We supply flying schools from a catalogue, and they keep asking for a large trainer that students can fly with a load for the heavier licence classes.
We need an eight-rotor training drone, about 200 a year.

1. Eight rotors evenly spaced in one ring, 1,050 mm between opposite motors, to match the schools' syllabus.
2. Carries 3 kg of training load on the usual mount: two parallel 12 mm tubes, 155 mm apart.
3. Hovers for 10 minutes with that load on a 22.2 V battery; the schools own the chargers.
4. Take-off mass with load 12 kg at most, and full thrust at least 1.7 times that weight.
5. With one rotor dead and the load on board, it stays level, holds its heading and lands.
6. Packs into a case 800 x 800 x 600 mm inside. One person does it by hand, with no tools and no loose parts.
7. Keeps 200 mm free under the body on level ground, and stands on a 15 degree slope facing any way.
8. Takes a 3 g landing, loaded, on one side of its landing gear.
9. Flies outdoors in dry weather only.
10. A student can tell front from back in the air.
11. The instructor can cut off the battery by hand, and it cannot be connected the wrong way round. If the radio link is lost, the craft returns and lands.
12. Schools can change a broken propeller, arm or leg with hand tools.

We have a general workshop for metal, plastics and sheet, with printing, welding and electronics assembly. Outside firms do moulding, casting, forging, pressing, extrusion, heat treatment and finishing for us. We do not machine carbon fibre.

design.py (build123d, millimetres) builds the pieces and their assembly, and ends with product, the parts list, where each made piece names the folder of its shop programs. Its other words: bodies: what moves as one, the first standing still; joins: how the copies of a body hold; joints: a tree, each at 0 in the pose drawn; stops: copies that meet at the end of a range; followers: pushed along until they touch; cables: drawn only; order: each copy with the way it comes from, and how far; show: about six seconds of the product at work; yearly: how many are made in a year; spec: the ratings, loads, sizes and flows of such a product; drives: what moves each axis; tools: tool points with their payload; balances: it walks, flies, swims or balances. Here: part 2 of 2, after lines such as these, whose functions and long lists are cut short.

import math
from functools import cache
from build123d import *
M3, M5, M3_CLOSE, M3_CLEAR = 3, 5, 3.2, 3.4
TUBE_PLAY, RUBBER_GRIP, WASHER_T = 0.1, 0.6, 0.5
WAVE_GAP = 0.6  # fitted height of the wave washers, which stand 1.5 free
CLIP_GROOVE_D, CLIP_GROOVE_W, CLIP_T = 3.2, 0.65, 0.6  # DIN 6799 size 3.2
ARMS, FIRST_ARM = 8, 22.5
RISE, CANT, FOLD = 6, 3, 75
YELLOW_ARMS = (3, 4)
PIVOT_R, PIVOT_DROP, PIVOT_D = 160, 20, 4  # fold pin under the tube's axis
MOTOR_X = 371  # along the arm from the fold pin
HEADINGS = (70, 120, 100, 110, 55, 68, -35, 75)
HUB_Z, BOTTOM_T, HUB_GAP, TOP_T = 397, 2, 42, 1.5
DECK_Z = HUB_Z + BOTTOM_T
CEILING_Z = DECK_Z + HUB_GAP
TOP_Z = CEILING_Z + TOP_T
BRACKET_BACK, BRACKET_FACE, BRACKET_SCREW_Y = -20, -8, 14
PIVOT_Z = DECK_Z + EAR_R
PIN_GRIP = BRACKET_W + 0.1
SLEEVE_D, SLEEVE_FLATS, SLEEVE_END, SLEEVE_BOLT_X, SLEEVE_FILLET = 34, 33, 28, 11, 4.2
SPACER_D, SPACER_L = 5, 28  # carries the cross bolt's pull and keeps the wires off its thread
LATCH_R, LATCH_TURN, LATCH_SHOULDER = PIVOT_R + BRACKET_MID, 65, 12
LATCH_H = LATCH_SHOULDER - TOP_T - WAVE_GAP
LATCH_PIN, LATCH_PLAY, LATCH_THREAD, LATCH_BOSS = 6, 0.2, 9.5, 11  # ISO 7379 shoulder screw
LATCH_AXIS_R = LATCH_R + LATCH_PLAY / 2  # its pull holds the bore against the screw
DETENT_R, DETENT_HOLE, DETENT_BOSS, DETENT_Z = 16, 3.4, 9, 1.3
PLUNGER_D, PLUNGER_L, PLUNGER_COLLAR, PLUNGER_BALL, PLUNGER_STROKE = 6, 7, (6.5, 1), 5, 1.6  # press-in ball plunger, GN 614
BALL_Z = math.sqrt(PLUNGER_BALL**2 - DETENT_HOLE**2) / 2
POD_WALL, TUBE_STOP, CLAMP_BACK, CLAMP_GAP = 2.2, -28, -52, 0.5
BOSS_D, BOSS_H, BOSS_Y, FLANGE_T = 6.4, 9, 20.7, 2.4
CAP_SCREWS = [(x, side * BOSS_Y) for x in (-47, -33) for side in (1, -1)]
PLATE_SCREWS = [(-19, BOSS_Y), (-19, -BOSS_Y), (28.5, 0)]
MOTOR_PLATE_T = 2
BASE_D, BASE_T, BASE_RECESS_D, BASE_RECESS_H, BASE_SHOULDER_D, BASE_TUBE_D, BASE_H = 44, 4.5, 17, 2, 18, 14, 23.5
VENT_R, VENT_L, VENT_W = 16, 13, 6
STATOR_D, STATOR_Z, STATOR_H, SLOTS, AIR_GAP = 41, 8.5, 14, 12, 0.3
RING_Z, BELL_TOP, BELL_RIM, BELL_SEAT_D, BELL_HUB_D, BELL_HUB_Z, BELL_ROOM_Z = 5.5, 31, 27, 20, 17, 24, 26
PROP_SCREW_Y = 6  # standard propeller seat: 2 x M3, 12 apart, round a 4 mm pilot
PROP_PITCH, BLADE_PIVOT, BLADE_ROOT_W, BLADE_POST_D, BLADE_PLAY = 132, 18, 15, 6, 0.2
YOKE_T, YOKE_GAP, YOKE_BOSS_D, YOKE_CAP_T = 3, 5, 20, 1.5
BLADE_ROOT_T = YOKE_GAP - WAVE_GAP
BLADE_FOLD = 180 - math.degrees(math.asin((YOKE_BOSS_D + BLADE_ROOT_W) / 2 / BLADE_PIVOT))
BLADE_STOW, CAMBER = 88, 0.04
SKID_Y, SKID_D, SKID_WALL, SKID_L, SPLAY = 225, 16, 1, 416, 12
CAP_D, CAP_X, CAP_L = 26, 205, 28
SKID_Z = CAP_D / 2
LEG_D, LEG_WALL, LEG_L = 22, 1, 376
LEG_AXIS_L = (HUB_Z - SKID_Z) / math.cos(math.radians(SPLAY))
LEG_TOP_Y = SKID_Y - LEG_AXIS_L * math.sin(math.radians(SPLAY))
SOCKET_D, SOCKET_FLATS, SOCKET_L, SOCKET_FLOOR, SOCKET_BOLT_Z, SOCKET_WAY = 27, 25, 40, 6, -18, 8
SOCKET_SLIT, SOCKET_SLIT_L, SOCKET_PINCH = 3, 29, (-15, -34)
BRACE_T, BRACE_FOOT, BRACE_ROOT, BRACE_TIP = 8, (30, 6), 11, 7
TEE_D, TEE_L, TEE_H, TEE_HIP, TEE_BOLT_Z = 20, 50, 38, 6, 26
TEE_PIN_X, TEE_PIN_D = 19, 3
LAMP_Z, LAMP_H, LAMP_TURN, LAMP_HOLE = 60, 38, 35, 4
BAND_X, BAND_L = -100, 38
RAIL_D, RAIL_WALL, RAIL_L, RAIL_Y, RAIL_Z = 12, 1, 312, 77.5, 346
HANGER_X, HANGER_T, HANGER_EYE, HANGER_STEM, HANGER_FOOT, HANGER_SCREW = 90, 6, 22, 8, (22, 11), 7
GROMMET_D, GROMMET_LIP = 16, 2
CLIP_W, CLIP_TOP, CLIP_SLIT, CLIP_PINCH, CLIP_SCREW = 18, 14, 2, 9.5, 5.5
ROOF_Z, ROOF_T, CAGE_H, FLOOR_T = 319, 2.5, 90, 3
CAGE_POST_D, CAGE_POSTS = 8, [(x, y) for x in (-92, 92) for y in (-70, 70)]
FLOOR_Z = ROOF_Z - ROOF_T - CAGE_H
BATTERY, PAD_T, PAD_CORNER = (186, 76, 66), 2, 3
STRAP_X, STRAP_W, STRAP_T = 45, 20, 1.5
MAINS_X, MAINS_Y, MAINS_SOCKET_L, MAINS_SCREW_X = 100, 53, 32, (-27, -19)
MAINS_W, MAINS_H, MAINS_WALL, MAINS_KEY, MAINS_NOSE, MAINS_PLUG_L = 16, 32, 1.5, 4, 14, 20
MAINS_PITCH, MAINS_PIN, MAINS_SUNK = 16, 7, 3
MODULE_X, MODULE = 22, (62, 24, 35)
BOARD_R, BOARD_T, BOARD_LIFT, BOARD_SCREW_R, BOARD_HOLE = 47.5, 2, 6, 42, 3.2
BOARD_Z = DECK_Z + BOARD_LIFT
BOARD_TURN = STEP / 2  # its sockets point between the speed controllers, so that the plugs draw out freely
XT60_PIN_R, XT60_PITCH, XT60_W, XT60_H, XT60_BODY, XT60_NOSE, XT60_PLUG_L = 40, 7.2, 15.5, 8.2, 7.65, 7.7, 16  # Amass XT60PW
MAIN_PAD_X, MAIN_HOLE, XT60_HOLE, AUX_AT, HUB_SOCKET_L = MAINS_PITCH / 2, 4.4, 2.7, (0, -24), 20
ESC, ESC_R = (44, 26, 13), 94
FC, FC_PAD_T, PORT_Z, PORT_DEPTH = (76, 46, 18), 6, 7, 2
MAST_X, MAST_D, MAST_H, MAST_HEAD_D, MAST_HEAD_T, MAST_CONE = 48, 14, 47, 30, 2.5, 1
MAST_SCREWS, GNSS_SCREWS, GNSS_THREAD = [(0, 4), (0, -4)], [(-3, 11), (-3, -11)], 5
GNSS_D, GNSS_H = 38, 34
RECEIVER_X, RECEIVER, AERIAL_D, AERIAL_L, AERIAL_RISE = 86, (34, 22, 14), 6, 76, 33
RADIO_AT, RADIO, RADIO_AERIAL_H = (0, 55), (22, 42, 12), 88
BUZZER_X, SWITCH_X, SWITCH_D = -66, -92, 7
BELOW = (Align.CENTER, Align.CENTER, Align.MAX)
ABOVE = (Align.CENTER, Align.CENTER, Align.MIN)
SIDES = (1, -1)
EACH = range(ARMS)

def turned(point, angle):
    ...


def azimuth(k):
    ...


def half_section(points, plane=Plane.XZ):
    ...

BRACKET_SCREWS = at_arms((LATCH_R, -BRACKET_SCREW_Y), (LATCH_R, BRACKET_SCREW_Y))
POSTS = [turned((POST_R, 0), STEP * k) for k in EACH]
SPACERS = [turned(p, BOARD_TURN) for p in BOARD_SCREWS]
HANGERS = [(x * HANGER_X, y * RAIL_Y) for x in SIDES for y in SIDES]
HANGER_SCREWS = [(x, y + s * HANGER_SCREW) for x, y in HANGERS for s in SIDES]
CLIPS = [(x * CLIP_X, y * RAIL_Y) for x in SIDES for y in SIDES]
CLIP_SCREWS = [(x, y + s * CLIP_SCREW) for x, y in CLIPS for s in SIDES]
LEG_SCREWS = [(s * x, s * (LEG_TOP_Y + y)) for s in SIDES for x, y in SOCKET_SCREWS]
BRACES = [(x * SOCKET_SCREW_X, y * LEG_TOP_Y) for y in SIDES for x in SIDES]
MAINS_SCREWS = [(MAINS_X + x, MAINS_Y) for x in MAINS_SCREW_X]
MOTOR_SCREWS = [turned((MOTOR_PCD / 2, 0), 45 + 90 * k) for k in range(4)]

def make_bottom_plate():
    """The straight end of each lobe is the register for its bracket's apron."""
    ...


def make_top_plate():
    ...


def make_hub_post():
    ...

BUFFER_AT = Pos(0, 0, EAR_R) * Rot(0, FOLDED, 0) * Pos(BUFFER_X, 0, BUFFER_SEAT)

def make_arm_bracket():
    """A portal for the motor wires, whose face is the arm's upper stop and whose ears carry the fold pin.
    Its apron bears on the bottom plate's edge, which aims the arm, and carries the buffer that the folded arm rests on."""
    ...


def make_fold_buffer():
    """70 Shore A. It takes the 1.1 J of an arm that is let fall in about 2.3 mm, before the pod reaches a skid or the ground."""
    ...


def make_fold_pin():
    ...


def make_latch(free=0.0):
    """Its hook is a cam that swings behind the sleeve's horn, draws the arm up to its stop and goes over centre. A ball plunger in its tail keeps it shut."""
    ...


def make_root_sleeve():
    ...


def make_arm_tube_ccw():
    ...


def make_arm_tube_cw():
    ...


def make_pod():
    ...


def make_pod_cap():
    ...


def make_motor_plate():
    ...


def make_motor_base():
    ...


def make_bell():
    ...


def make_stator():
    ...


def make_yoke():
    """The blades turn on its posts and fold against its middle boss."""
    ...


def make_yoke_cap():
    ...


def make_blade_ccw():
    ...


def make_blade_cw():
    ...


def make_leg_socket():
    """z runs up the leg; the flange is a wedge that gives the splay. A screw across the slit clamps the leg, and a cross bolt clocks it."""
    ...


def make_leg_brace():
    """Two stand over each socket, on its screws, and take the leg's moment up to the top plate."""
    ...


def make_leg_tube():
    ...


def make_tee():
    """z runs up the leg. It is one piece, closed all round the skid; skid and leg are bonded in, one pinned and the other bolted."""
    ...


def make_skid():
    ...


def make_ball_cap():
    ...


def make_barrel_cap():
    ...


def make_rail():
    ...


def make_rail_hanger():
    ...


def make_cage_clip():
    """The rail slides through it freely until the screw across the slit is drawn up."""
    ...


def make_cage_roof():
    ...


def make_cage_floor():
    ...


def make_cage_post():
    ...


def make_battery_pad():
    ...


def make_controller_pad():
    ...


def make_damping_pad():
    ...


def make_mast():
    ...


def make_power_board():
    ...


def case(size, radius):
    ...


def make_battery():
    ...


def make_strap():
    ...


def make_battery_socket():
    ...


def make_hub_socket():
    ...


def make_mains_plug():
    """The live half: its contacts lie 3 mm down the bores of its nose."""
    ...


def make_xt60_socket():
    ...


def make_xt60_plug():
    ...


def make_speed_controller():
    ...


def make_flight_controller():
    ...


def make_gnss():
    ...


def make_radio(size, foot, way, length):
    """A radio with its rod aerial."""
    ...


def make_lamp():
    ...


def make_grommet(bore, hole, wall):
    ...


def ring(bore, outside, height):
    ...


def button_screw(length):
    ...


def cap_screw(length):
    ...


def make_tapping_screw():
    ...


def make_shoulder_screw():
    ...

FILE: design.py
def make_lock_nut():
    with BuildPart() as nut:
        with BuildSketch():
            RegularPolygon(2.75, 6, major_radius=False)
        extrude(amount=2.4)
        with Locations((0, 0, 2.4)):
            Cone(2.6, 2.2, 1.6, align=ABOVE)
        Hole(M3 / 2)
    return nut.part


def make_e_clip():
    with BuildPart() as clip:
        with BuildSketch():
            Circle(3.5)
            Circle(CLIP_GROOVE_D / 2, mode=Mode.SUBTRACT)
            Rectangle(4, 2.7, align=(Align.MIN, Align.CENTER), mode=Mode.SUBTRACT)
        extrude(amount=CLIP_T)
    return clip.part


def make_plunger():
    """Its spring pushes the collar against the latch, and the top plate lies just under the collar, so it is captive."""
    collar, rim = PLUNGER_COLLAR
    with BuildPart() as plunger:
        Cylinder(PLUNGER_D / 2 + 0.025, PLUNGER_L - rim, align=ABOVE)
        Cylinder(collar / 2, rim, align=BELOW)
        with Locations((0, 0, -rim)):
            Cylinder(PLUNGER_BALL / 2 + 0.05, PLUNGER_BALL, align=ABOVE, mode=Mode.SUBTRACT)
    return plunger.part


def make_plunger_ball():
    with BuildPart() as ball:
        Sphere(PLUNGER_BALL / 2)
    return ball.part


def make_spring_pin():
    with BuildPart() as pin:
        with BuildSketch():
            Circle(TEE_PIN_D / 2 + 0.03)
            Circle(TEE_PIN_D / 2 - 0.6, mode=Mode.SUBTRACT)
            Rectangle(TEE_PIN_D, 0.3, align=(Align.MIN, Align.CENTER), mode=Mode.SUBTRACT)
        extrude(amount=TEE_D / 2, both=True)
    return pin.part


def make_switch():
    with BuildPart() as switch:
        revolve(half_section([(0, -14), (5, -14), (5, -TOP_T), (SWITCH_D / 2, -TOP_T), (SWITCH_D / 2, 3.5), (2, 3.5), (2, 8), (0, 8)]), Axis.Z)
        with Locations((0, 0, -14)):
            with GridLocations(4, 0, 2, 1):
                Box(2, 0.6, 5, align=BELOW)
    return switch.part


def make_switch_nut():
    with BuildPart() as nut:
        with BuildSketch():
            RegularPolygon(5, 6, major_radius=False)
            Circle(SWITCH_D / 2, mode=Mode.SUBTRACT)
        extrude(amount=2)
    return nut.part


def make_buzzer():
    with BuildPart() as buzzer:
        Cylinder(11, 8, align=ABOVE)
        with Locations((0, 0, 8)):
            Hole(1.5, 3)
    return buzzer.part


# ---------------------------------------------------------------- places

FLIP = Rot(180, 0, 0)
ACROSS = Plane.YZ.location  # a flat piece stood square to x


def hand(k):
    """1 where the rotor turns anticlockwise, seen from above."""
    return SIDES[k % 2]


def spoke(k):
    return Rot(0, 0, azimuth(k))


def fold_axis(k):
    return spoke(k) * Pos(PIVOT_R, 0, PIVOT_Z) * Rot(-90, 0, 0)


def bracket_at(k):
    return spoke(k) * Pos(PIVOT_R, 0, DECK_Z)


def latch_at(k):
    return spoke(k) * Pos(LATCH_AXIS_R, 0, TOP_Z)


def detent(k):
    return latch_at(k) * Pos(-DETENT_R, 0, 0)


def arm(k):
    return spoke(k) * Pos(PIVOT_R, 0, PIVOT_Z) * Rot(0, -RISE, 0) * Pos(0, 0, PIVOT_DROP)


def arm_bolt(k):
    return arm(k) * Pos(SLEEVE_BOLT_X, 0, 0) * Rot(-90, 0, 0)


def pod_at(k):
    """Canted so that the thrust helps the rotor's own torque in yaw."""
    return arm(k) * Pos(MOTOR_X, 0, 0) * Rot(hand(k) * CANT, 0, 0)


def motor(k):
    return pod_at(k) * Pos(0, 0, MOTOR_PLATE_T)


def rotor(k):
    return motor(k) * Rot(0, 0, HEADINGS[k] - azimuth(k))


def blade_post(k, n):
    return rotor(k) * Rot(0, 0, 180 * n) * Pos(BLADE_PIVOT, 0, BELL_TOP + YOKE_T)


def leg(n):
    return Rot(0, 0, 180 * n) * Pos(0, SKID_Y, SKID_Z) * Rot(SPLAY, 0, 0)


def leg_bolt(n):
    return leg(n) * Pos(0, 0, LEG_AXIS_L + SOCKET_BOLT_Z) * Rot(0, 90, 0)


def tee_bolt(n):
    return leg(n) * Pos(0, 0, TEE_BOLT_Z) * Rot(90, 0, 0)


def skid_end(side, end):
    return Pos(end * CAP_X, side * SKID_Y, SKID_Z) * Rot(0, end * 90, 0)


def pinch(x, y):
    """Each clip faces out, so that its pinch screw is reached from the side."""
    return Pos(x, y, RAIL_Z) * Rot(0, 0, 0 if y > 0 else 180) * ACROSS


def xt60(k):
    return BOARD_AT * spoke(k) * Pos(XT60_PIN_R + XT60_BODY, 0, BOARD_T)


LAMP_AT = leg(0) * Rot(0, 0, LAMP_TURN) * Pos(0, 0, LAMP_Z)
BOARD_AT = Pos(0, 0, BOARD_Z) * Rot(0, 0, BOARD_TURN)
HUB_PLUG_AT = BOARD_AT * Pos(0, 0, -HUB_SOCKET_L) * Rot(0, 90, 0)
BATTERY_PLUG_AT = Pos(MAINS_X, MAINS_Y, FLOOR_Z + MAINS_H / 2)
CAP_TOP = BELL_TOP + YOKE_T + YOKE_GAP + YOKE_CAP_T
LEGS = PAIR = range(2)

if __name__ == "__main__":
    hub_post, bracket, buffer, fold_pin, latch, sleeve = make_hub_post(), make_arm_bracket(), make_fold_buffer(), make_fold_pin(), make_latch(), make_root_sleeve()
    tube_ccw, tube_cw, pod, pod_cap, motor_plate = make_arm_tube_ccw(), make_arm_tube_cw(), make_pod(), make_pod_cap(), make_motor_plate()
    base, stator, bell, yoke, yoke_cap, blade_ccw, blade_cw = make_motor_base(), make_stator(), make_bell(), make_yoke(), make_yoke_cap(), make_blade_ccw(), make_blade_cw()
    socket, brace, leg_tube, tee, skid, ball_cap, barrel_cap = make_leg_socket(), make_leg_brace(), make_leg_tube(), make_tee(), make_skid(), make_ball_cap(), make_barrel_cap()
    rail, hanger, cage_clip, cage_post, strap = make_rail(), make_rail_hanger(), make_cage_clip(), make_cage_post(), make_strap()
    xt60_socket, xt60_plug, controller, controller_pad = make_xt60_socket(), make_xt60_plug(), make_speed_controller(), make_controller_pad()
    tapping, shoulder_screw, nut, e_clip = make_tapping_screw(), make_shoulder_screw(), make_lock_nut(), make_e_clip()
    plunger, plunger_ball, spring_pin, mains_plug = make_plunger(), make_plunger_ball(), make_spring_pin(), make_mains_plug()
    wave, washer, spacer, bolt_spacer = ring(6.4, 11, WAVE_GAP), ring(3.2, 7, WASHER_T), ring(3.2, 7, BOARD_LIFT), ring(3.2, SPACER_D, SPACER_L)
    grommet = make_grommet(RAIL_D - RUBBER_GRIP, GROMMET_D, HANGER_T)
    receiver = make_radio(RECEIVER, (RECEIVER[0] / 2, 0, 9), (1, 0, math.tan(math.radians(AERIAL_RISE))), AERIAL_L)
    radio = make_radio(RADIO, (-4, -13, RADIO[2]), (0, 0, 1), RADIO_AERIAL_H - RADIO[2])

    assembly = Compound(children=[
        Pos(0, 0, HUB_Z) * make_bottom_plate(),  # Bottom plate-1
        Pos(0, 0, CEILING_Z) * make_top_plate(),  # Top plate-1
        *[Pos(*p, DECK_Z) * hub_post for p in POSTS],  # Hub post
        *[bracket_at(k) * bracket for k in EACH],  # Arm bracket
        *[bracket_at(k) * BUFFER_AT * buffer for k in EACH],  # Fold buffer
        *[Pos(*p, HUB_Z) * FLIP * button_screw(8) for p in BRACKET_SCREWS + POSTS],  # Bottom screw
        *[Pos(*p, TOP_Z) * button_screw(8) for p in BRACKET_SCREWS + POSTS + BRACES],  # Top screw
        *[fold_axis(k) * fold_pin for k in EACH],  # Fold pin
        *[fold_axis(k) * Pos(0, 0, z) * Rot(0, 0, 180) * e_clip for k in EACH for z in (PIN_GRIP / 2, -PIN_GRIP / 2 - CLIP_T)],  # Pin clip
        *[latch_at(k) * latch for k in EACH],  # Latch
        *[detent(k) * Pos(0, 0, DETENT_Z) * plunger for k in EACH],  # Latch plunger
        *[detent(k) * Pos(0, 0, BALL_Z) * plunger_ball for k in EACH],  # Plunger ball
        *[spoke(k) * Pos(LATCH_R, 0, TOP_Z + LATCH_H) * wave for k in EACH],  # Latch wave washer
        *[spoke(k) * Pos(LATCH_R, 0, CEILING_Z + LATCH_SHOULDER) * shoulder_screw for k in EACH],  # Latch screw

        *[arm(k) * sleeve for k in EACH],  # Root sleeve
        *[arm(k) * tube_ccw for k in EACH if hand(k) > 0 and k not in YELLOW_ARMS],  # Arm tube CCW
        *[arm(k) * tube_cw for k in EACH if hand(k) < 0 and k not in YELLOW_ARMS],  # Arm tube CW
        *[arm(k) * tube_ccw for k in YELLOW_ARMS if hand(k) > 0],  # Yellow arm tube CCW
        *[arm(k) * tube_cw for k in YELLOW_ARMS if hand(k) < 0],  # Yellow arm tube CW
        *[arm_bolt(k) * Pos(0, 0, -SPACER_L / 2) * bolt_spacer for k in EACH],  # Bolt spacer
        *[arm_bolt(k) * Pos(0, 0, z) * washer for k in EACH for z in (SLEEVE_FLATS / 2, -SLEEVE_FLATS / 2 - WASHER_T)],  # Sleeve washer
        *[arm_bolt(k) * Pos(0, 0, SLEEVE_FLATS / 2 + WASHER_T) * cap_screw(40) for k in EACH],  # Sleeve bolt
        *[arm_bolt(k) * FLIP * Pos(0, 0, SLEEVE_FLATS / 2 + WASHER_T) * nut for k in EACH],  # Sleeve nut
        *[pod_at(k) * pod for k in EACH],  # Pod
        *[pod_at(k) * pod_cap for k in EACH],  # Pod cap
        *[pod_at(k) * Pos(*p, CLAMP_GAP + FLANGE_T) * tapping for k in EACH for p in CAP_SCREWS],  # Pod screw
        *[pod_at(k) * motor_plate for k in EACH],  # Motor plate
        *[motor(k) * Pos(*p) * tapping for k in EACH for p in PLATE_SCREWS],  # Plate screw

        *[motor(k) * base for k in EACH],  # Motor base
        *[pod_at(k) * Pos(*p) * FLIP * button_screw(6) for k in EACH for p in MOTOR_SCREWS],  # Motor screw
        *[motor(k) * stator for k in EACH],  # Stator
        *[rotor(k) * bell for k in EACH],  # Bell

        *[rotor(k) * Pos(0, 0, BELL_TOP) * yoke for k in EACH],  # Yoke
        *[blade_post(k, n) * Pos(0, 0, BLADE_ROOT_T / 2) * blade_ccw for k in EACH if hand(k) > 0 for n in PAIR],  # Blade CCW
        *[blade_post(k, n) * Pos(0, 0, BLADE_ROOT_T / 2) * blade_cw for k in EACH if hand(k) < 0 for n in PAIR],  # Blade CW
        *[blade_post(k, n) * Pos(0, 0, BLADE_ROOT_T) * wave for k in EACH for n in PAIR],  # Blade wave washer
        *[rotor(k) * Pos(0, 0, CAP_TOP - YOKE_CAP_T) * yoke_cap for k in EACH],  # Yoke cap
        *[blade_post(k, n) * Pos(0, 0, YOKE_GAP + YOKE_CAP_T) * button_screw(8) for k in EACH for n in PAIR],  # Blade screw
        *[rotor(k) * Pos(0, s * PROP_SCREW_Y, CAP_TOP) * button_screw(16) for k in EACH for s in SIDES],  # Yoke screw

        *[leg(n) * Pos(0, 0, LEG_AXIS_L) * socket for n in LEGS],  # Leg socket
        *[Pos(*p, DECK_Z) * ACROSS * brace for p in BRACES],  # Leg brace
        *[Pos(*p, DECK_Z + BRACE_FOOT[1]) * cap_screw(16) for p in LEG_SCREWS],  # Socket screw
        *[leg(n) * leg_tube for n in LEGS],  # Leg tube
        *[leg_bolt(n) * Pos(0, 0, SOCKET_FLATS / 2) * cap_screw(30) for n in LEGS],  # Leg bolt
        *[leg_bolt(n) * FLIP * Pos(0, 0, SOCKET_FLATS / 2) * nut for n in LEGS],  # Leg nut
        *[leg(n) * Pos(SOCKET_FLATS / 2, SOCKET_PINCH[0], LEG_AXIS_L + SOCKET_PINCH[1]) * Rot(0, 90, 0) * cap_screw(20) for n in LEGS],  # Leg clamp screw
        *[leg(n) * tee for n in LEGS],  # Tee
        *[tee_bolt(n) * FLIP * Pos(0, 0, SOCKET_FLATS / 2) * cap_screw(30) for n in LEGS],  # Tee bolt
        *[tee_bolt(n) * Pos(0, 0, SOCKET_FLATS / 2) * nut for n in LEGS],  # Tee nut
        *[leg(n) * Pos(TEE_PIN_X, 0, 0) * Rot(90, 0, 0) * spring_pin for n in LEGS],  # Skid spring pin
        *[leg(n) * skid for n in LEGS],  # Skid
        *[skid_end(s, -1) * ball_cap for s in SIDES],  # Ball cap
        *[skid_end(s, 1) * barrel_cap for s in SIDES],  # Barrel cap
        Pos(BAND_X - BAND_L / 2, -SKID_Y, SKID_Z) * ACROSS * ring(SKID_D - 0.2, SKID_D + 1, BAND_L),  # Streamer band-1
        LAMP_AT * make_lamp(),  # Status lamp-1

        *[Pos(*p, RAIL_Z) * ACROSS * hanger for p in HANGERS],  # Rail hanger
        *[Pos(*p, DECK_Z) * button_screw(8) for p in HANGER_SCREWS],  # Hanger screw
        *[Pos(*p, RAIL_Z) * ACROSS * grommet for p in HANGERS],  # Grommet
        *[Pos(0, s * RAIL_Y, RAIL_Z) * rail for s in SIDES],  # Rail
        *[pinch(*p) * cage_clip for p in CLIPS],  # Cage clip
        *[pinch(*p) * Pos(CLIP_W / 2, CLIP_PINCH) * Rot(0, 90, 0) * cap_screw(16) for p in CLIPS],  # Pinch screw
        Pos(0, 0, ROOF_Z - ROOF_T) * make_cage_roof(),  # Cage roof-1
        *[Pos(*p, ROOF_Z - ROOF_T) * FLIP * button_screw(8) for p in CLIP_SCREWS],  # Clip screw
        *[Pos(*p, FLOOR_Z) * cage_post for p in CAGE_POSTS],  # Cage post
        *[Pos(*p, ROOF_Z) * button_screw(8) for p in CAGE_POSTS],  # Roof screw
        Pos(0, 0, FLOOR_Z - FLOOR_T) * make_cage_floor(),  # Cage floor-1
        *[Pos(*p, FLOOR_Z - FLOOR_T) * FLIP * button_screw(10) for p in CAGE_POSTS],  # Floor screw
        Pos(0, 0, FLOOR_Z) * make_battery_pad(),  # Battery pad-1
        Pos(0, 0, FLOOR_Z + PAD_T) * make_battery(),  # Battery-1
        *[Pos(s * STRAP_X, 0, FLOOR_Z) * strap for s in SIDES],  # Battery strap
        BATTERY_PLUG_AT * make_battery_socket(),  # Battery socket-1
        *[Pos(*p, FLOOR_Z - FLOOR_T) * FLIP * button_screw(6) for p in MAINS_SCREWS],  # Connector screw
        BATTERY_PLUG_AT * mains_plug,  # Battery plug-1
        Pos(MODULE_X, MAINS_Y + 1, FLOOR_Z) * case(MODULE, 3),  # Power module-1

        *[Pos(*p, DECK_Z) * spacer for p in SPACERS],  # Board spacer
        BOARD_AT * make_power_board(),  # Power board-1
        *[Pos(*p, HUB_Z) * FLIP * button_screw(16) for p in SPACERS],  # Board screw
        *[Pos(*p, BOARD_Z + BOARD_T) * washer for p in SPACERS],  # Board washer
        *[Pos(*p, BOARD_Z + BOARD_T + WASHER_T) * nut for p in SPACERS],  # Board nut
        HUB_PLUG_AT * make_hub_socket(),  # Hub socket-1
        HUB_PLUG_AT * mains_plug,  # Hub plug-1
        *[xt60(k) * xt60_socket for k in EACH],  # Controller socket
        *[xt60(k) * xt60_plug for k in EACH],  # Controller plug
        *[spoke(k) * Pos(ESC_R, 0, DECK_Z) * controller_pad for k in EACH],  # Controller pad
        *[spoke(k) * Pos(ESC_R, 0, DECK_Z + PAD_T) * controller for k in EACH],  # Speed controller
        Pos(0, 0, TOP_Z) * make_damping_pad(),  # Damping pad-1
        Pos(0, 0, TOP_Z + FC_PAD_T) * make_flight_controller(),  # Flight controller-1
        Pos(MAST_X, 0, TOP_Z) * make_mast(),  # Mast-1
        *[Pos(MAST_X + x, y, CEILING_Z) * FLIP * button_screw(8) for x, y in MAST_SCREWS],  # Mast screw
        *[Pos(MAST_X + x, y, TOP_Z + MAST_H - MAST_HEAD_T) * FLIP * button_screw(6) for x, y in GNSS_SCREWS],  # Receiver screw
        Pos(MAST_X, 0, TOP_Z + MAST_H) * make_gnss(),  # Satellite receiver-1
        Pos(RECEIVER_X, 0, TOP_Z) * receiver,  # Radio receiver-1
        Pos(*RADIO_AT, TOP_Z) * radio,  # Telemetry radio-1
        Pos(BUZZER_X, 0, TOP_Z) * make_buzzer(),  # Buzzer-1
        Pos(SWITCH_X, 0, TOP_Z) * make_switch(),  # Arming switch-1
        Pos(SWITCH_X, 0, TOP_Z) * make_switch_nut(),  # Switch nut-1
    ])


# ---------------------------------------------------------------- the product

def at(place, x=0.0, y=0.0, z=0.0):
    return [round(v, 3) for v in (place * Pos(x, y, z)).position]


def way(place, x=0.0, y=0.0, z=1.0):
    return [round(v, 5) for v in ((place * Pos(x, y, z)).position - place.position).normalized()]


def copies(name, k, each=1):
    """The copies of a piece that belong to arm or leg k."""
    return [f"{name}-{each * k + n + 1}" for n in range(each)]


def one(name, k):
    return f"{name}-{k + 1}"


def every(name, count):
    return copies(name, 0, count)


def tube_of(k):
    same = [n for n in EACH if (n in YELLOW_ARMS) == (k in YELLOW_ARMS) and hand(n) == hand(k)]
    return one(("Yellow arm tube" if k in YELLOW_ARMS else "Arm tube") + (" CCW" if hand(k) > 0 else " CW"), same.index(k))


def blades_of(k):
    return copies("Blade CCW" if hand(k) > 0 else "Blade CW", k // 2, 2)


def made(name, material, finish, folder=None, **more):
    return {name: {"folder": folder or name.lower().replace(" ", "_"), "material": material, "finish": finish, **more}}


def bought(standard, *names, **more):
    return {name: {"bought": standard, **more} for name in names}


def tapped(d, pitch, start, end, male=False):
    return {"male": male, "d": d, "pitch": pitch, "from": list(start), "to": list(end)}


LAMINATE, ALLOY, STRONG_ALLOY, NYLON, RUBBER = "phenolic laminate", "aluminium 6061-T6", "aluminium 7075-T6", "PA6-GF30", "rubber EPDM"
CARBON, BLACK, MATT = "#17181b plastic", "#141518 anodised aluminium", "#1c1c1e plastic"
BROWN, YELLOW = "#6b3d2a anodised aluminium", "#d39d2c anodised aluminium"
MOTOR = "brushless outrunner motor 4114, 400 rpm/V, 12N14P, 22.2 V 500 W, balanced to G6.3"
PLUNGER = "press-in ball spring plunger GN 614, 6 x 7, stroke 1.6, 5.5 to 11.5 N"
HUB = Location()
UP, DOWN = [0, 0, 1], [0, 0, -1]

PIECES = {
    **made("Bottom plate", STRONG_ALLOY, BLACK), **made("Top plate", STRONG_ALLOY, BLACK), **made("Motor plate", STRONG_ALLOY, BLACK),
    **made("Cage roof", LAMINATE, CARBON), **made("Cage floor", LAMINATE, CARBON),
    **made("Hub post", ALLOY, BLACK), **made("Cage post", ALLOY, BLACK), **made("Mast", ALLOY, BLACK),
    **made("Arm bracket", ALLOY, BLACK), **made("Root sleeve", ALLOY, BLACK), **made("Leg socket", ALLOY, BLACK),
    **made("Rail hanger", ALLOY, BLACK), **made("Cage clip", ALLOY, BLACK), **made("Leg brace", STRONG_ALLOY, BLACK), **made("Tee", ALLOY, BLACK),
    **made("Yoke", STRONG_ALLOY, BLACK), **made("Yoke cap", ALLOY, BLACK), **made("Fold pin", "stainless steel 420", "stainless steel"),
    **made("Arm tube CCW", ALLOY, BROWN), **made("Yellow arm tube CCW", ALLOY, YELLOW, "arm_tube_ccw"),
    **made("Arm tube CW", ALLOY, BROWN), **made("Yellow arm tube CW", ALLOY, YELLOW, "arm_tube_cw"),
    **made("Leg tube", STRONG_ALLOY, "#55564f anodised aluminium"), **made("Skid", STRONG_ALLOY, "#161d27 anodised aluminium"), **made("Rail", ALLOY, BLACK),
    **made("Latch", NYLON, MATT), **made("Pod", NYLON, MATT), **made("Pod cap", NYLON, MATT),
    **made("Blade CCW", NYLON, "#232a33 plastic"), **made("Blade CW", NYLON, "#232a33 plastic"),
    **made("Ball cap", RUBBER, "#a3202a rubber"), **made("Barrel cap", RUBBER, "black rubber"), **made("Fold buffer", RUBBER, "black rubber"),
    **made("Battery pad", RUBBER, "black rubber"), **made("Controller pad", "foam", "grey foam"), **made("Damping pad", "foam", "black foam"),
    **made("Power board", "FR4", "black plastic"),

    **bought("ISO7380 M3x6", "Motor screw", "Connector screw", "Receiver screw"),
    **bought("ISO7380 M3x8", "Bottom screw", "Top screw", "Blade screw", "Hanger screw", "Clip screw", "Roof screw", "Mast screw"),
    **bought("ISO7380 M3x10", "Floor screw"), **bought("ISO7380 M3x16", "Yoke screw", "Board screw"),
    **bought("ISO4762 M3x16", "Socket screw", "Pinch screw"), **bought("ISO4762 M3x20", "Leg clamp screw"), **bought("ISO4762 M3x30", "Leg bolt", "Tee bolt"),
    **bought("ISO4762 M3x40", "Sleeve bolt"), **bought("TAPPING 2.9x9.5", "Pod screw", "Plate screw"),
    **bought("ISO10511 M3", "Sleeve nut", "Leg nut", "Tee nut", "Board nut"), **bought("NYLON M3", "Board washer"), **bought("ISO7089 M3", "Sleeve washer"),
    **bought("DIN6799 3.2", "Pin clip"),
    **bought("slotted spring pin ISO 8752, 3 x 20", "Skid spring pin", material="stainless spring steel 301", finish="stainless steel", grams=0.7),
    **bought(PLUNGER, "Latch plunger", material="stainless steel 303", finish="stainless steel", grams=0.6),
    **bought(PLUNGER, "Plunger ball", material="stainless steel 420", finish="stainless steel", grams=0.5),
    **bought("light wave washer 6.4 x 11, free height 1.5, 20 N at 0.6", "Blade wave washer", "Latch wave washer",
             material="stainless spring steel 301", finish="stainless steel", grams=0.08),
    **bought("latching push switch 30 V 1 A, panel thread M7 x 0.75", "Arming switch", material="PA6", finish="black plastic", grams=3,
             threads=[tapped(SWITCH_D, 0.75, (0, 0, 3.5), (0, 0, -TOP_T), male=True)]),
    **bought("panel nut M7 x 0.75", "Switch nut", material="brass C360", finish="chrome", grams=0.8, threads=[tapped(SWITCH_D, 0.75, (0, 0, 0), (0, 0, 2))]),
    **bought("shoulder screw ISO 7379, 6 x 12, M5, class 12.9", "Latch screw", material="alloy steel 42CrMo4", finish="blackened steel", grams=6.4,
             threads=[tapped(M5, 0.8, (0, 0, -LATCH_SHOULDER), (0, 0, -LATCH_SHOULDER - LATCH_THREAD), male=True)]),
    **bought("nylon spacer 3.2 x 7 x 6", "Board spacer", material="PA6", finish="white plastic", grams=0.2),
    **bought("aluminium spacer 3.2 x 5 x 28", "Bolt spacer", material=ALLOY, finish="aluminium", grams=0.9),
    **bought("rubber grommet 12 x 16 x 6", "Grommet", material=RUBBER, finish="black rubber", grams=1.6),
    **bought("silicone stretch sleeve for 16 mm tube, with marker streamer", "Streamer band", material="silicone", finish="#b0222c rubber", grams=3),
    **bought("hook-and-loop battery strap 20 mm", "Battery strap", material="fabric", finish="black fabric", grams=8),
    **bought(MOTOR, "Motor base", material=ALLOY, finish=BLACK, grams=24, threads=[tapped(M3, 0.5, (*p, 0), (*p, BASE_T)) for p in MOTOR_SCREWS]),
    **bought(MOTOR, "Stator", material="copper", finish="copper", grams=84),
    **bought(MOTOR, "Bell", material=ALLOY, finish=BLACK, grams=52,
             threads=[tapped(M3, 0.5, (0, s * PROP_SCREW_Y, BELL_TOP), (0, s * PROP_SCREW_Y, BELL_HUB_Z)) for s in SIDES]),
    **bought("brushless speed controller 40 A, 6S, sensorless, with heat sink and bullet sockets", "Speed controller", material=ALLOY, finish=BLACK, grams=35),
    **bought("XT60PW-F board socket 30 A", "Controller socket", material="PA6", finish="yellow plastic", grams=3.5),
    **bought("XT60-M cable plug 30 A", "Controller plug", material="PA6", finish="yellow plastic", grams=3.5),
    **bought("lithium polymer battery pack 6S 22.2 V 16 Ah 15 C, with protection board and thermistor", "Battery", material="PVC", finish="#1f2c35 plastic", grams=2100),
    **bought("keyed panel socket, shrouded pins, 150 A, 300 A peak", "Battery socket", material="PA6", finish="black plastic", grams=20,
             threads=[tapped(M3, 0.5, (x, 0, -MAINS_H / 2), (x, 0, 4 - MAINS_H / 2)) for x in MAINS_SCREW_X]),
    **bought("keyed board socket, shrouded pins, 150 A, 300 A peak", "Hub socket", material="PA6", finish="black plastic", grams=14),
    **bought("keyed anti-spark cable plug, female, 150 A, 300 A peak", "Battery plug", "Hub plug", material="PA6", finish="black plastic", grams=16),
    **bought("power module, Hall current and voltage sensor 200 A, 5 V 3 A", "Power module", material="ABS", finish="black plastic", grams=60),
    **bought("flight controller with gyroscopes, accelerometers and barometer, 8 outputs, 5 V 2.5 W", "Flight controller", material=ALLOY, finish="#8ea2b8 paint", grams=70),
    **bought("satellite receiver with compass, 5 V 0.5 W", "Satellite receiver", material="ABS", finish="black plastic", grams=36,
             threads=[tapped(M3, 0.5, (*p, 0), (*p, GNSS_THREAD)) for p in GNSS_SCREWS]),
    **bought("radio receiver 2.4 GHz with rod aerial, 5 V 0.5 W", "Radio receiver", material="ABS", finish="black plastic", grams=17),
    **bought("telemetry radio 915 MHz with rod aerial, 5 V 0.6 W", "Telemetry radio", material="ABS", finish="black plastic", grams=24),
    **bought("piezo buzzer 5 V", "Buzzer", material="ABS", finish="black plastic", grams=4),
    **bought("status lamp, LED, 5 V 0.3 W", "Status lamp", material="PC", finish="#cf1f24 plastic", grams=6),
}

BODIES, JOINS, JOINTS, STOPS, FOLLOWERS, DRIVES = {"hub": []}, [], [], [], [], []
BALL_OUT = round(DETENT_Z - PLUNGER_COLLAR[1] - PLUNGER_STROKE + PLUNGER_BALL / 2 - BALL_Z, 2)
# The turn that lays each yoke across its arm, so that both blades can fold toward the hub
PARK = [(90 - HEADINGS[k] + azimuth(k)) % 360 for k in EACH]


def stowed(k):
    return {f"rotor {k + 1}": PARK[k], f"blade {k + 1}a": BLADE_STOW, f"blade {k + 1}b": -BLADE_STOW}

for k in EACH:
    limb, spinner, catch, click = f"arm {k + 1}", f"rotor {k + 1}", f"latch {k + 1}", f"detent {k + 1}"
    BODIES[limb] = [tube_of(k), *copies("Pod screw", k, 4), *copies("Plate screw", k, 3), *copies("Motor screw", k, 4), *copies("Sleeve washer", k, 2),
                    *[one(name, k) for name in ("Root sleeve", "Bolt spacer", "Sleeve bolt", "Sleeve nut", "Pod", "Pod cap", "Motor plate", "Motor base", "Stator")]]
    BODIES[spinner] = [*[one(name, k) for name in ("Bell", "Yoke", "Yoke cap")], *[c for name in ("Blade wave washer", "Blade screw", "Yoke screw") for c in copies(name, k, 2)]]
    BODIES[catch], BODIES[click] = [one("Latch", k), one("Latch plunger", k)], [one("Plunger ball", k)]
    JOINS += [[tube_of(k), one("Root sleeve", k), "glue"], [tube_of(k), one("Pod", k), "clamp"], [tube_of(k), one("Pod cap", k), "clamp"],
              [one("Fold buffer", k), one("Arm bracket", k), "glue"], [one("Latch plunger", k), one("Latch", k), "press"],
              *[[c, one("Fold pin", k), "snap"] for c in copies("Pin clip", k, 2)],
              [one("Controller socket", k), "Power board-1", "solder"],
              # the plug is held by its sprung contacts, pad and controller by double-sided tape
              [one("Controller plug", k), one("Controller socket", k), "press"],
              [one("Controller pad", k), "Bottom plate-1", "glue"], [one("Speed controller", k), one("Controller pad", k), "glue"]]
    JOINTS += [
        {"name": catch, "type": "hinge", "on": "hub", "moves": catch, "at": at(latch_at(k)), "axis": UP, "range": [0, LATCH_TURN],
         "holds_by": [one("Plunger ball", k), "Top plate-1"]},
        {"name": click, "type": "slide", "on": catch, "moves": click, "at": at(detent(k), z=BALL_Z), "axis": UP, "range": [BALL_OUT, BALL_OUT + PLUNGER_STROKE]},
        {"name": f"fold {k + 1}", "type": "hinge", "on": "hub", "moves": limb, "at": at(fold_axis(k)), "axis": way(fold_axis(k)), "range": [0, FOLD],
         "after": {catch: LATCH_TURN, **stowed(k)}, "holds_by": [one("Latch", k), one("Root sleeve", k)]},
        {"name": spinner, "type": "hinge", "on": limb, "moves": spinner, "at": at(motor(k), z=STATOR_Z), "axis": way(motor(k))},
    ]
    STOPS += [{"joint": catch, "at": end, "between": [one("Latch", k), "Top plate-1"]} for end in (0, LATCH_TURN)]
    STOPS += [{"joint": f"fold {k + 1}", "at": 0, "between": [one("Root sleeve", k), one("Arm bracket", k)]},
              {"joint": f"fold {k + 1}", "at": FOLD, "between": [one("Root sleeve", k), one("Fold buffer", k)]}]
    FOLLOWERS.append({"joint": click, "between": [one("Plunger ball", k), "Top plate-1"], "toward": -1})
    # Direct drive, 0.024 N m an ampere: 15 A rated, 22 A peak, 7,000 rpm under the propeller's load at 20.3 V
    DRIVES.append({"joint": spinner, "by": [one("Stator", k), one("Bell", k)], "rated": 0.35, "peak": 0.51, "speed": 42000, "brake": False})
    for n, blade in enumerate(blades_of(k)):
        name = f"blade {k + 1}{'ab'[n]}"
        BODIES[name] = [blade]
        JOINTS.append({"name": name, "type": "hinge", "on": spinner, "moves": name, "at": at(blade_post(k, n), z=BLADE_ROOT_T / 2), "axis": way(motor(k)),
                       "range": [-BLADE_FOLD, BLADE_FOLD], "holds_by": [copies("Blade wave washer", k, 2)[n], blade]})
        STOPS += [{"joint": name, "at": s * BLADE_FOLD, "between": [blade, one("Yoke", k)]} for s in SIDES]

for n in LEGS:
    JOINS += [[one("Leg tube", n), one("Leg socket", n), "clamp"], [one("Ball cap", n), one("Skid", n), "press"], [one("Barrel cap", n), one("Skid", n), "press"],
              *[[one(name, n), one("Tee", n), "glue"] for name in ("Skid", "Leg tube")], [one("Skid spring pin", n), one("Tee", n), "press"],
              # the straps close by hook and loop
              [one("Battery strap", n), "Battery-1", "tie"], [one("Battery strap", n), "Cage floor-1", "tie"]]
for n in range(len(HANGERS)):
    JOINS += [[one("Grommet", n), one("Rail hanger", n), "snap"], [one("Grommet", n), one("Rail", n % 2), "press"], [one("Cage clip", n), one("Rail", n % 2), "clamp"]]
JOINS += [["Streamer band-1", "Skid-2", "press"], ["Hub socket-1", "Power board-1", "solder"],
          # the plugs are held by their sprung contacts, the rest by double-sided tape
          ["Battery plug-1", "Battery socket-1", "press"], ["Hub plug-1", "Hub socket-1", "press"],
          *[[a + "-1", b + "-1", "glue"] for a, b in (
              ("Battery pad", "Cage floor"), ("Power module", "Cage floor"), ("Damping pad", "Top plate"), ("Flight controller", "Damping pad"),
              ("Radio receiver", "Top plate"), ("Telemetry radio", "Top plate"), ("Buzzer", "Top plate"), ("Status lamp", "Leg tube"))]]


def put(names, direction=None, travel=20, **more):
    names = [names] if isinstance(names, str) else names
    return {"put": names, **({"from": direction, "travel": travel} if direction else {}), **more}


def group(name, *steps):
    return {"group": name, "steps": list(steps)}


def arm_steps(k):
    """The motor on its plate, then the arm, which is pinned into its bracket."""
    up, down, out, side, other = way(motor(k)), way(motor(k), z=-1), way(arm(k), 1, 0, 0), way(arm_bolt(k)), way(arm_bolt(k), z=-1)
    washers, back = copies("Sleeve washer", k, 2), [-v for v in out]
    return [
        put(one("Fold buffer", k), way(bracket_at(k) * BUFFER_AT), 5),
        group(f"motor {k + 1}", put([one(name, k) for name in ("Motor base", "Stator", "Bell")]), put(one("Motor plate", k), down, 10), put(copies("Motor screw", k, 4), down, 10)),
        group(f"arm {k + 1}", put(tube_of(k)), put(one("Bolt spacer", k), back), put(one("Root sleeve", k), back, 40),
              put(washers[0], side, 5), put(one("Sleeve bolt", k), side, 45), put(washers[1], other, 10), put(one("Sleeve nut", k), other, 10),
              put(one("Pod", k), down, 25), put(one("Pod cap", k), up, 20), put(copies("Pod screw", k, 4), up, 20),
              put(f"@motor {k + 1}", up, 20), put(copies("Plate screw", k, 3), up, 35)),
        put(f"@arm {k + 1}", out, 30), put(one("Fold pin", k), other, 40), put(copies("Pin clip", k, 2), way(spoke(k), 1, 0, 0), 8),
    ]


def latch_steps(k):
    return [group(f"latch {k + 1}", put(one("Latch", k)), put([one("Latch plunger", k), one("Plunger ball", k)], DOWN, 10)),
            put(f"@latch {k + 1}", UP)]


def propeller_steps(k):
    """Blades are weighed and paired within 0.02 g. Each propeller is then balanced to 0.5 g mm on a mandrel in its pilot, by sanding the heavy blade's tip."""
    up = way(motor(k))
    return [group(f"propeller {k + 1}", put(one("Yoke", k)), put(blades_of(k), up, 10), put(copies("Blade wave washer", k, 2), up, 5),
                  put(one("Yoke cap", k), up, 5), put(copies("Blade screw", k, 2), up, 10)),
            put(f"@propeller {k + 1}", up, 15), put(copies("Yoke screw", k, 2), up, 20)]


def leg_steps(n):
    inward, outward = way(tee_bolt(n)), way(tee_bolt(n), z=-1)
    band = [put("Streamer band-1", [-1, 0, 0], 130)] if n else []
    return [group(f"leg {n + 1}", put(one("Tee", n)), put(one("Skid", n), [1, 0, 0], 240), put(one("Skid spring pin", n), outward, 25),
                  put(one("Leg tube", n), way(leg(n)), 30), put(one("Tee bolt", n), outward, 35), put(one("Tee nut", n), inward, 10),
                  *band, put(one("Ball cap", n), [-1, 0, 0], 20), put(one("Barrel cap", n), [1, 0, 0], 25)),
            put(f"@leg {n + 1}", way(leg(n), z=-1), 40), put(one("Leg bolt", n), way(leg_bolt(n)), 32), put(one("Leg nut", n), way(leg_bolt(n), z=-1), 8),
            put(one("Leg clamp screw", n), way(leg_bolt(n)), 22)]


# Every machine screw that has no lock nut takes thread locker
ORDER = [
    put("Bottom plate-1"), put(every("Arm bracket", ARMS) + every("Hub post", ARMS), UP), put(every("Bottom screw", 3 * ARMS), DOWN),
    put(every("Leg socket", 2) + every("Rail hanger", 4), DOWN), put(every("Leg brace", 4), UP), put(every("Socket screw", 8) + every("Hanger screw", 8), UP),
    put(every("Grommet", 4), [1, 0, 0], 12),
    group("board", put("Power board-1"), put(every("Controller socket", ARMS), UP), put("Hub socket-1", DOWN)),
    put(every("Board spacer", 4), UP), put("@board", UP, 70), put(every("Board screw", 4), DOWN), put(every("Board washer", 4), UP), put(every("Board nut", 4), UP),
    put(every("Controller pad", ARMS), UP, 50), put(every("Speed controller", ARMS), UP, 50),
    *[put(one("Controller plug", k), way(xt60(k), 1, 0, 0), 20) for k in EACH],
    *[step for k in EACH for step in arm_steps(k)],
    group("mast", put("Mast-1"), put("Satellite receiver-1", UP), put(every("Receiver screw", 2), DOWN)),
    group("lid", put("Top plate-1"), put("@mast", UP), put(every("Mast screw", 2), DOWN), put("Arming switch-1", DOWN, 25), put("Switch nut-1", UP)),
    put("@lid", UP, 30), put(every("Top screw", 3 * ARMS + len(BRACES)), UP),
    *[step for k in EACH for step in latch_steps(k)], put(every("Latch wave washer", ARMS), UP), put(every("Latch screw", ARMS), UP, 25),
    *[step for n in LEGS for step in leg_steps(n)], put("Status lamp-1", way(LAMP_AT, 1, 0, 0)),
    group("cage", put("Cage roof-1"), put(every("Cage clip", 4), UP), put(every("Clip screw", 8), DOWN), put(every("Cage post", 4), DOWN), put(every("Roof screw", 4), UP),
          put("Cage floor-1", DOWN), put(every("Floor screw", 4), DOWN), put(["Battery pad-1", "Battery socket-1", "Power module-1"], UP, 10), put(every("Connector screw", 2), DOWN)),
    put("@cage", DOWN, 40), put(every("Rail", 2), [1, 0, 0], 260), put("Hub plug-1", DOWN),
    *[put([one("Pinch screw", n), one("Pinch screw", n + 2)], [0, SIDES[n], 0]) for n in PAIR],
    put("Damping pad-1", UP), put("Flight controller-1", path=[[0, 0, 10], [-60, 0, 0]]), put(["Radio receiver-1", "Telemetry radio-1", "Buzzer-1"], UP),
    put("Battery-1", [-1, 0, 0], 200), put(every("Battery strap", 2), in_place="tied"), put("Battery plug-1", [1, 0, 0]),
    *[step for k in EACH for step in propeller_steps(k)],
]

X, Y, BACK_X, BACK_Y = (1, 0, 0), (0, 1, 0), (-1, 0, 0), (0, -1, 0)
RED, DARK, AMBER, GREY = "#a3161f rubber", "black rubber", "#d8b12a rubber", "#2b2b2e rubber"
MAIN_WIRE, SUPPLY_WIRE, PHASE_WIRE, SIGNAL_WIRE = 6.3, 3.4, 2.8, 2  # 8, 14 and 16 AWG in silicone
BRAID_D, SLACK_BOW = 7.5, 26


def via(point, direction, place=HUB, body="hub"):
    return [body, at(place, *point), way(place, *direction)]


def cable(d, finish, *points):
    return {"d": d, "finish": finish, "through": list(points)}


def end_port(side, y):
    return via((side * (FC[0] / 2 - PORT_DEPTH), y, TOP_Z + FC_PAD_T + PORT_Z), (-side, 0, 0))


def side_port(side, x):
    return via((x, side * (FC[1] / 2 - PORT_DEPTH), TOP_Z + FC_PAD_T + PORT_Z), (0, -side, 0))


def arm_cables(k):
    """The speed controller lies with its phases inward and its supply outward, so that both have a free loop."""
    limb, lead_z, loop_z = f"arm {k + 1}", BOARD_Z + BOARD_T + XT60_H / 2, DECK_Z + 28
    inner, outer, top = ESC_R - ESC[0] / 2, ESC_R + ESC[0] / 2, DECK_Z + PAD_T + ESC[2]
    x, y = turned((1, 0), azimuth(k))
    port = end_port(math.copysign(1, x), math.copysign(15, y)) if abs(x) > abs(y) else side_port(math.copysign(1, y), math.copysign(22, x))

    def hinge(across=0.0, high=0.0):
        """The loom is tied to the bolt spacer and does not slide in the tube: the fold draws 22 mm out of its bow in the hub."""
        return [via((ESC_R + 12, across - SLACK_BOW, loop_z - 3 + high), X, spoke(k)), via((PIVOT_R + BRACKET_BACK + 2, across, DECK_Z + 20 + high), X, spoke(k)),
                *[via((along, across, high - 6.5), X, arm(k), limb) for along in (SLEEVE_BOLT_X, SLEEVE_END)]]

    phases = [cable(PHASE_WIRE, colour, via((inner, 2 * across, DECK_Z + 6), BACK_X, spoke(k)), via((inner - 11, 2 * across, DECK_Z + 17), UP, spoke(k)),
                    via((inner, 2 * across, loop_z), X, spoke(k)), *hinge(across, high),
                    via((TUBE_STOP + 2, 2 * across, -6), X, pod_at(k), limb), via((-VENT_R, 2 * across, 2), UP, motor(k), limb), via((-VENT_R, 2 * across, STATOR_Z - 2), UP, motor(k), limb))
              for (across, high), colour in zip(((-1.5, -0.8), (0, 1.7), (1.5, -0.8)), (RED, AMBER, DARK)[::hand(k)])]
    braid = cable(BRAID_D, "black fabric", *hinge())
    supply = [cable(SUPPLY_WIRE, colour, via((XT60_PLUG_L, -side, XT60_H / 2), X, xt60(k)), via((outer + 2, 28 - side, lead_z), X, spoke(k)),
                    via((outer + 16 - side, 14, lead_z), BACK_Y, spoke(k)), via((outer, side, lead_z), BACK_X, spoke(k)))
              for side, colour in ((-XT60_PITCH / 2, RED), (XT60_PITCH / 2, DARK))]
    return [*phases, braid, *supply, cable(SIGNAL_WIRE, GREY, via((inner + 5, 8, top), UP, spoke(k)), via((inner + 5, 8, CEILING_Z), UP, spoke(k)), port)]


def main_cables(n):
    colour, pole = (RED, DARK)[n], SIDES[n] * MAINS_PITCH / 2
    plug, z, start = MAINS_X + MAINS_PLUG_L, FLOOR_Z + MAINS_H / 2 + pole, (BATTERY[0] / 2, (20, 12)[n], FLOOR_Z + (54, 36)[n])
    return [cable(MAIN_WIRE, colour, via(start, X), via((plug, *start[1:]), X), via((plug + 23, (start[1] + MAINS_Y) / 2, (start[2] + z) / 2), (0, MAINS_Y - start[1], z - start[2])),
                  via((plug, MAINS_Y, z), BACK_X)),
            cable(MAIN_WIRE, colour, via((MAINS_X - MAINS_SOCKET_L, MAINS_Y, z), BACK_X), via((MODULE_X + MODULE[0] / 2, MAINS_Y, z), BACK_X)),
            cable(MAIN_WIRE, colour, via((MODULE_X + pole, MAINS_Y, FLOOR_Z + MODULE[2]), UP), via((MODULE_X + pole, MAINS_Y - 4, ROOF_Z - 12), (0, -0.4, 1)),
                  via((MAINS_PLUG_L, 0, pole), BACK_X, HUB_PLUG_AT))]


# Rails of the supply
#   22.2 V: battery, keyed anti-spark plug (the hard isolator), power module, keyed plug under the hub, power board; 68 A in loaded hover, 180 A peak, 8 AWG
#   There is no fuse in the main lead, as is usual in flight; the pack's protection board cuts off a short
#   22.2 V: power board to each speed controller by XT60 and 14 AWG, 22 A peak; three 16 AWG phases on to its motor, in a braided sleeve at the fold
#   5 V, 3 A: power module to the flight controller, with the current and voltage readings
#   5 V, 1 A: the power board's fused regulator to the flight controller's second inlet
# From the flight controller: a throttle lead to each speed controller, and one lead each to the satellite receiver, radio receiver,
# telemetry radio, buzzer, status lamp and arming switch. With the switch off, the flight controller sends no throttle. The motors have no brakes or encoders.
# The plugs of the phase and signal leads are drawn as the leads' ends
CABLES = [
    *[c for n in PAIR for c in main_cables(n)], *[c for k in EACH for c in arm_cables(k)],
    cable(3, GREY, via((MODULE_X + 24, MAINS_Y, FLOOR_Z + MODULE[2]), UP), via((50, 60, HUB_Z), UP), via((48, 60, DECK_Z + 16), (-0.2, 0.1, 1)), via((37, 68, CEILING_Z), (-0.3, 0, 1)), side_port(1, 29)),
    cable(SIGNAL_WIRE, RED, via((*AUX_AT, BOARD_T), UP, BOARD_AT), via((16, -44, CEILING_Z - 10), (0.4, -1, 0.2)), via((25, -62, TOP_Z), UP), side_port(-1, 12)),
    cable(2.5, DARK, via((MAST_X + GNSS_D / 2 - 2.5, 0, TOP_Z + MAST_H), DOWN), via((MAST_X + 19, -8, TOP_Z + 27), (0, -0.2, -1)), via((MAST_X + 4, -10, TOP_Z + 13), BACK_X), end_port(1, -10)),
    cable(SIGNAL_WIRE, GREY, via((RECEIVER_X - RECEIVER[0] / 2, 8, TOP_Z + 7), BACK_X), end_port(1, 11)),
    cable(SIGNAL_WIRE, GREY, via((RADIO_AT[0] + 4, RADIO_AT[1] - RADIO[1] / 2, TOP_Z + 8), BACK_Y), side_port(1, 4)),
    cable(SIGNAL_WIRE, GREY, via((BUZZER_X + 11, 0, TOP_Z + 5), X), end_port(-1, 0)),
    *[cable(1.4, colour, via((SWITCH_X + 2 * s, 0, TOP_Z - 17), (0, s, 0)), via((SWITCH_X + 2 * s, s * 32, TOP_Z), UP), end_port(-1, s * 7)) for s, colour in zip(SIDES, (RED, DARK))],
    cable(SIGNAL_WIRE, GREY, via((LEG_D / 2, 0, 0), BACK_X, LAMP_AT), via((-2, 0, 14), UP, LAMP_AT), via((0, 4, LEG_AXIS_L + SOCKET_BOLT_Z), UP, leg(0)),
          via((0, 1.5, LEG_AXIS_L - SOCKET_FLOOR), UP, leg(0)), via((0, LEG_TOP_Y - 1, DECK_Z), UP, HUB), via((10, 118, DECK_Z + 30), (0.6, -1, 0.2)), via((26, 94, TOP_Z), (0, -0.4, 1)), side_port(1, 15)),
    # The marker streamer lies on the ground until the craft lifts; it is a flat ribbon, drawn as a cord
    cable(2, RED, via((BAND_X + BAND_L / 2 - 3, -SKID_Y - SKID_D / 2 - 1, SKID_Z), BACK_Y), via((BAND_X + 60, -SKID_Y - 50, 1), (1, -0.6, 0)), via((BAND_X + 150, -SKID_Y - 110, 1), (1, -1, 0))),
]


def spin(turns, then=(0,) * ARMS):
    return {f"rotor {k + 1}": hand(k) * 360 * turns + then[k] for k in EACH}


def every_arm(joint, angle):
    return {joint.format(k + 1): angle for k in EACH}


product = {
    "name": "Eight-rotor training drone",
    "yearly": 200,
    "pieces": PIECES, "bodies": BODIES, "joins": JOINS, "joints": JOINTS, "stops": STOPS, "followers": FOLLOWERS, "drives": DRIVES, "cables": CABLES, "order": ORDER,
    "balances": True,
    "tools": [{"on": "Rail-1", "at": [0, 0, RAIL_Z], "payload_kg": 3}],
    "show": [
        {"move": spin(5), "seconds": 2.5, "steady": True},
        {"move": {**spin(6, PARK), **every_arm("latch {}", LATCH_TURN)}, "seconds": 0.8},
        {"move": {**every_arm("blade {}a", BLADE_STOW), **every_arm("blade {}b", -BLADE_STOW)}, "seconds": 0.6},
        {"move": every_arm("fold {}", FOLD), "seconds": 1},
        {"move": every_arm("fold {}", 0), "seconds": 1},
        {"move": {**every_arm("latch {}", 0), **every_arm("blade {}a", 0), **every_arm("blade {}b", 0)}, "seconds": 0.6},
    ],
    "spec": {"grams": 6800, "volts": 22.2, "watts": 1500,
             # full thrust on a rotor, and a rail's half of the payload in a landing of 3 g
             "loads": [{"on": "Yoke-1", "newtons": 26, "way": way(motor(0))}, {"on": "Rail-1", "newtons": 45, "way": DOWN}]},
}
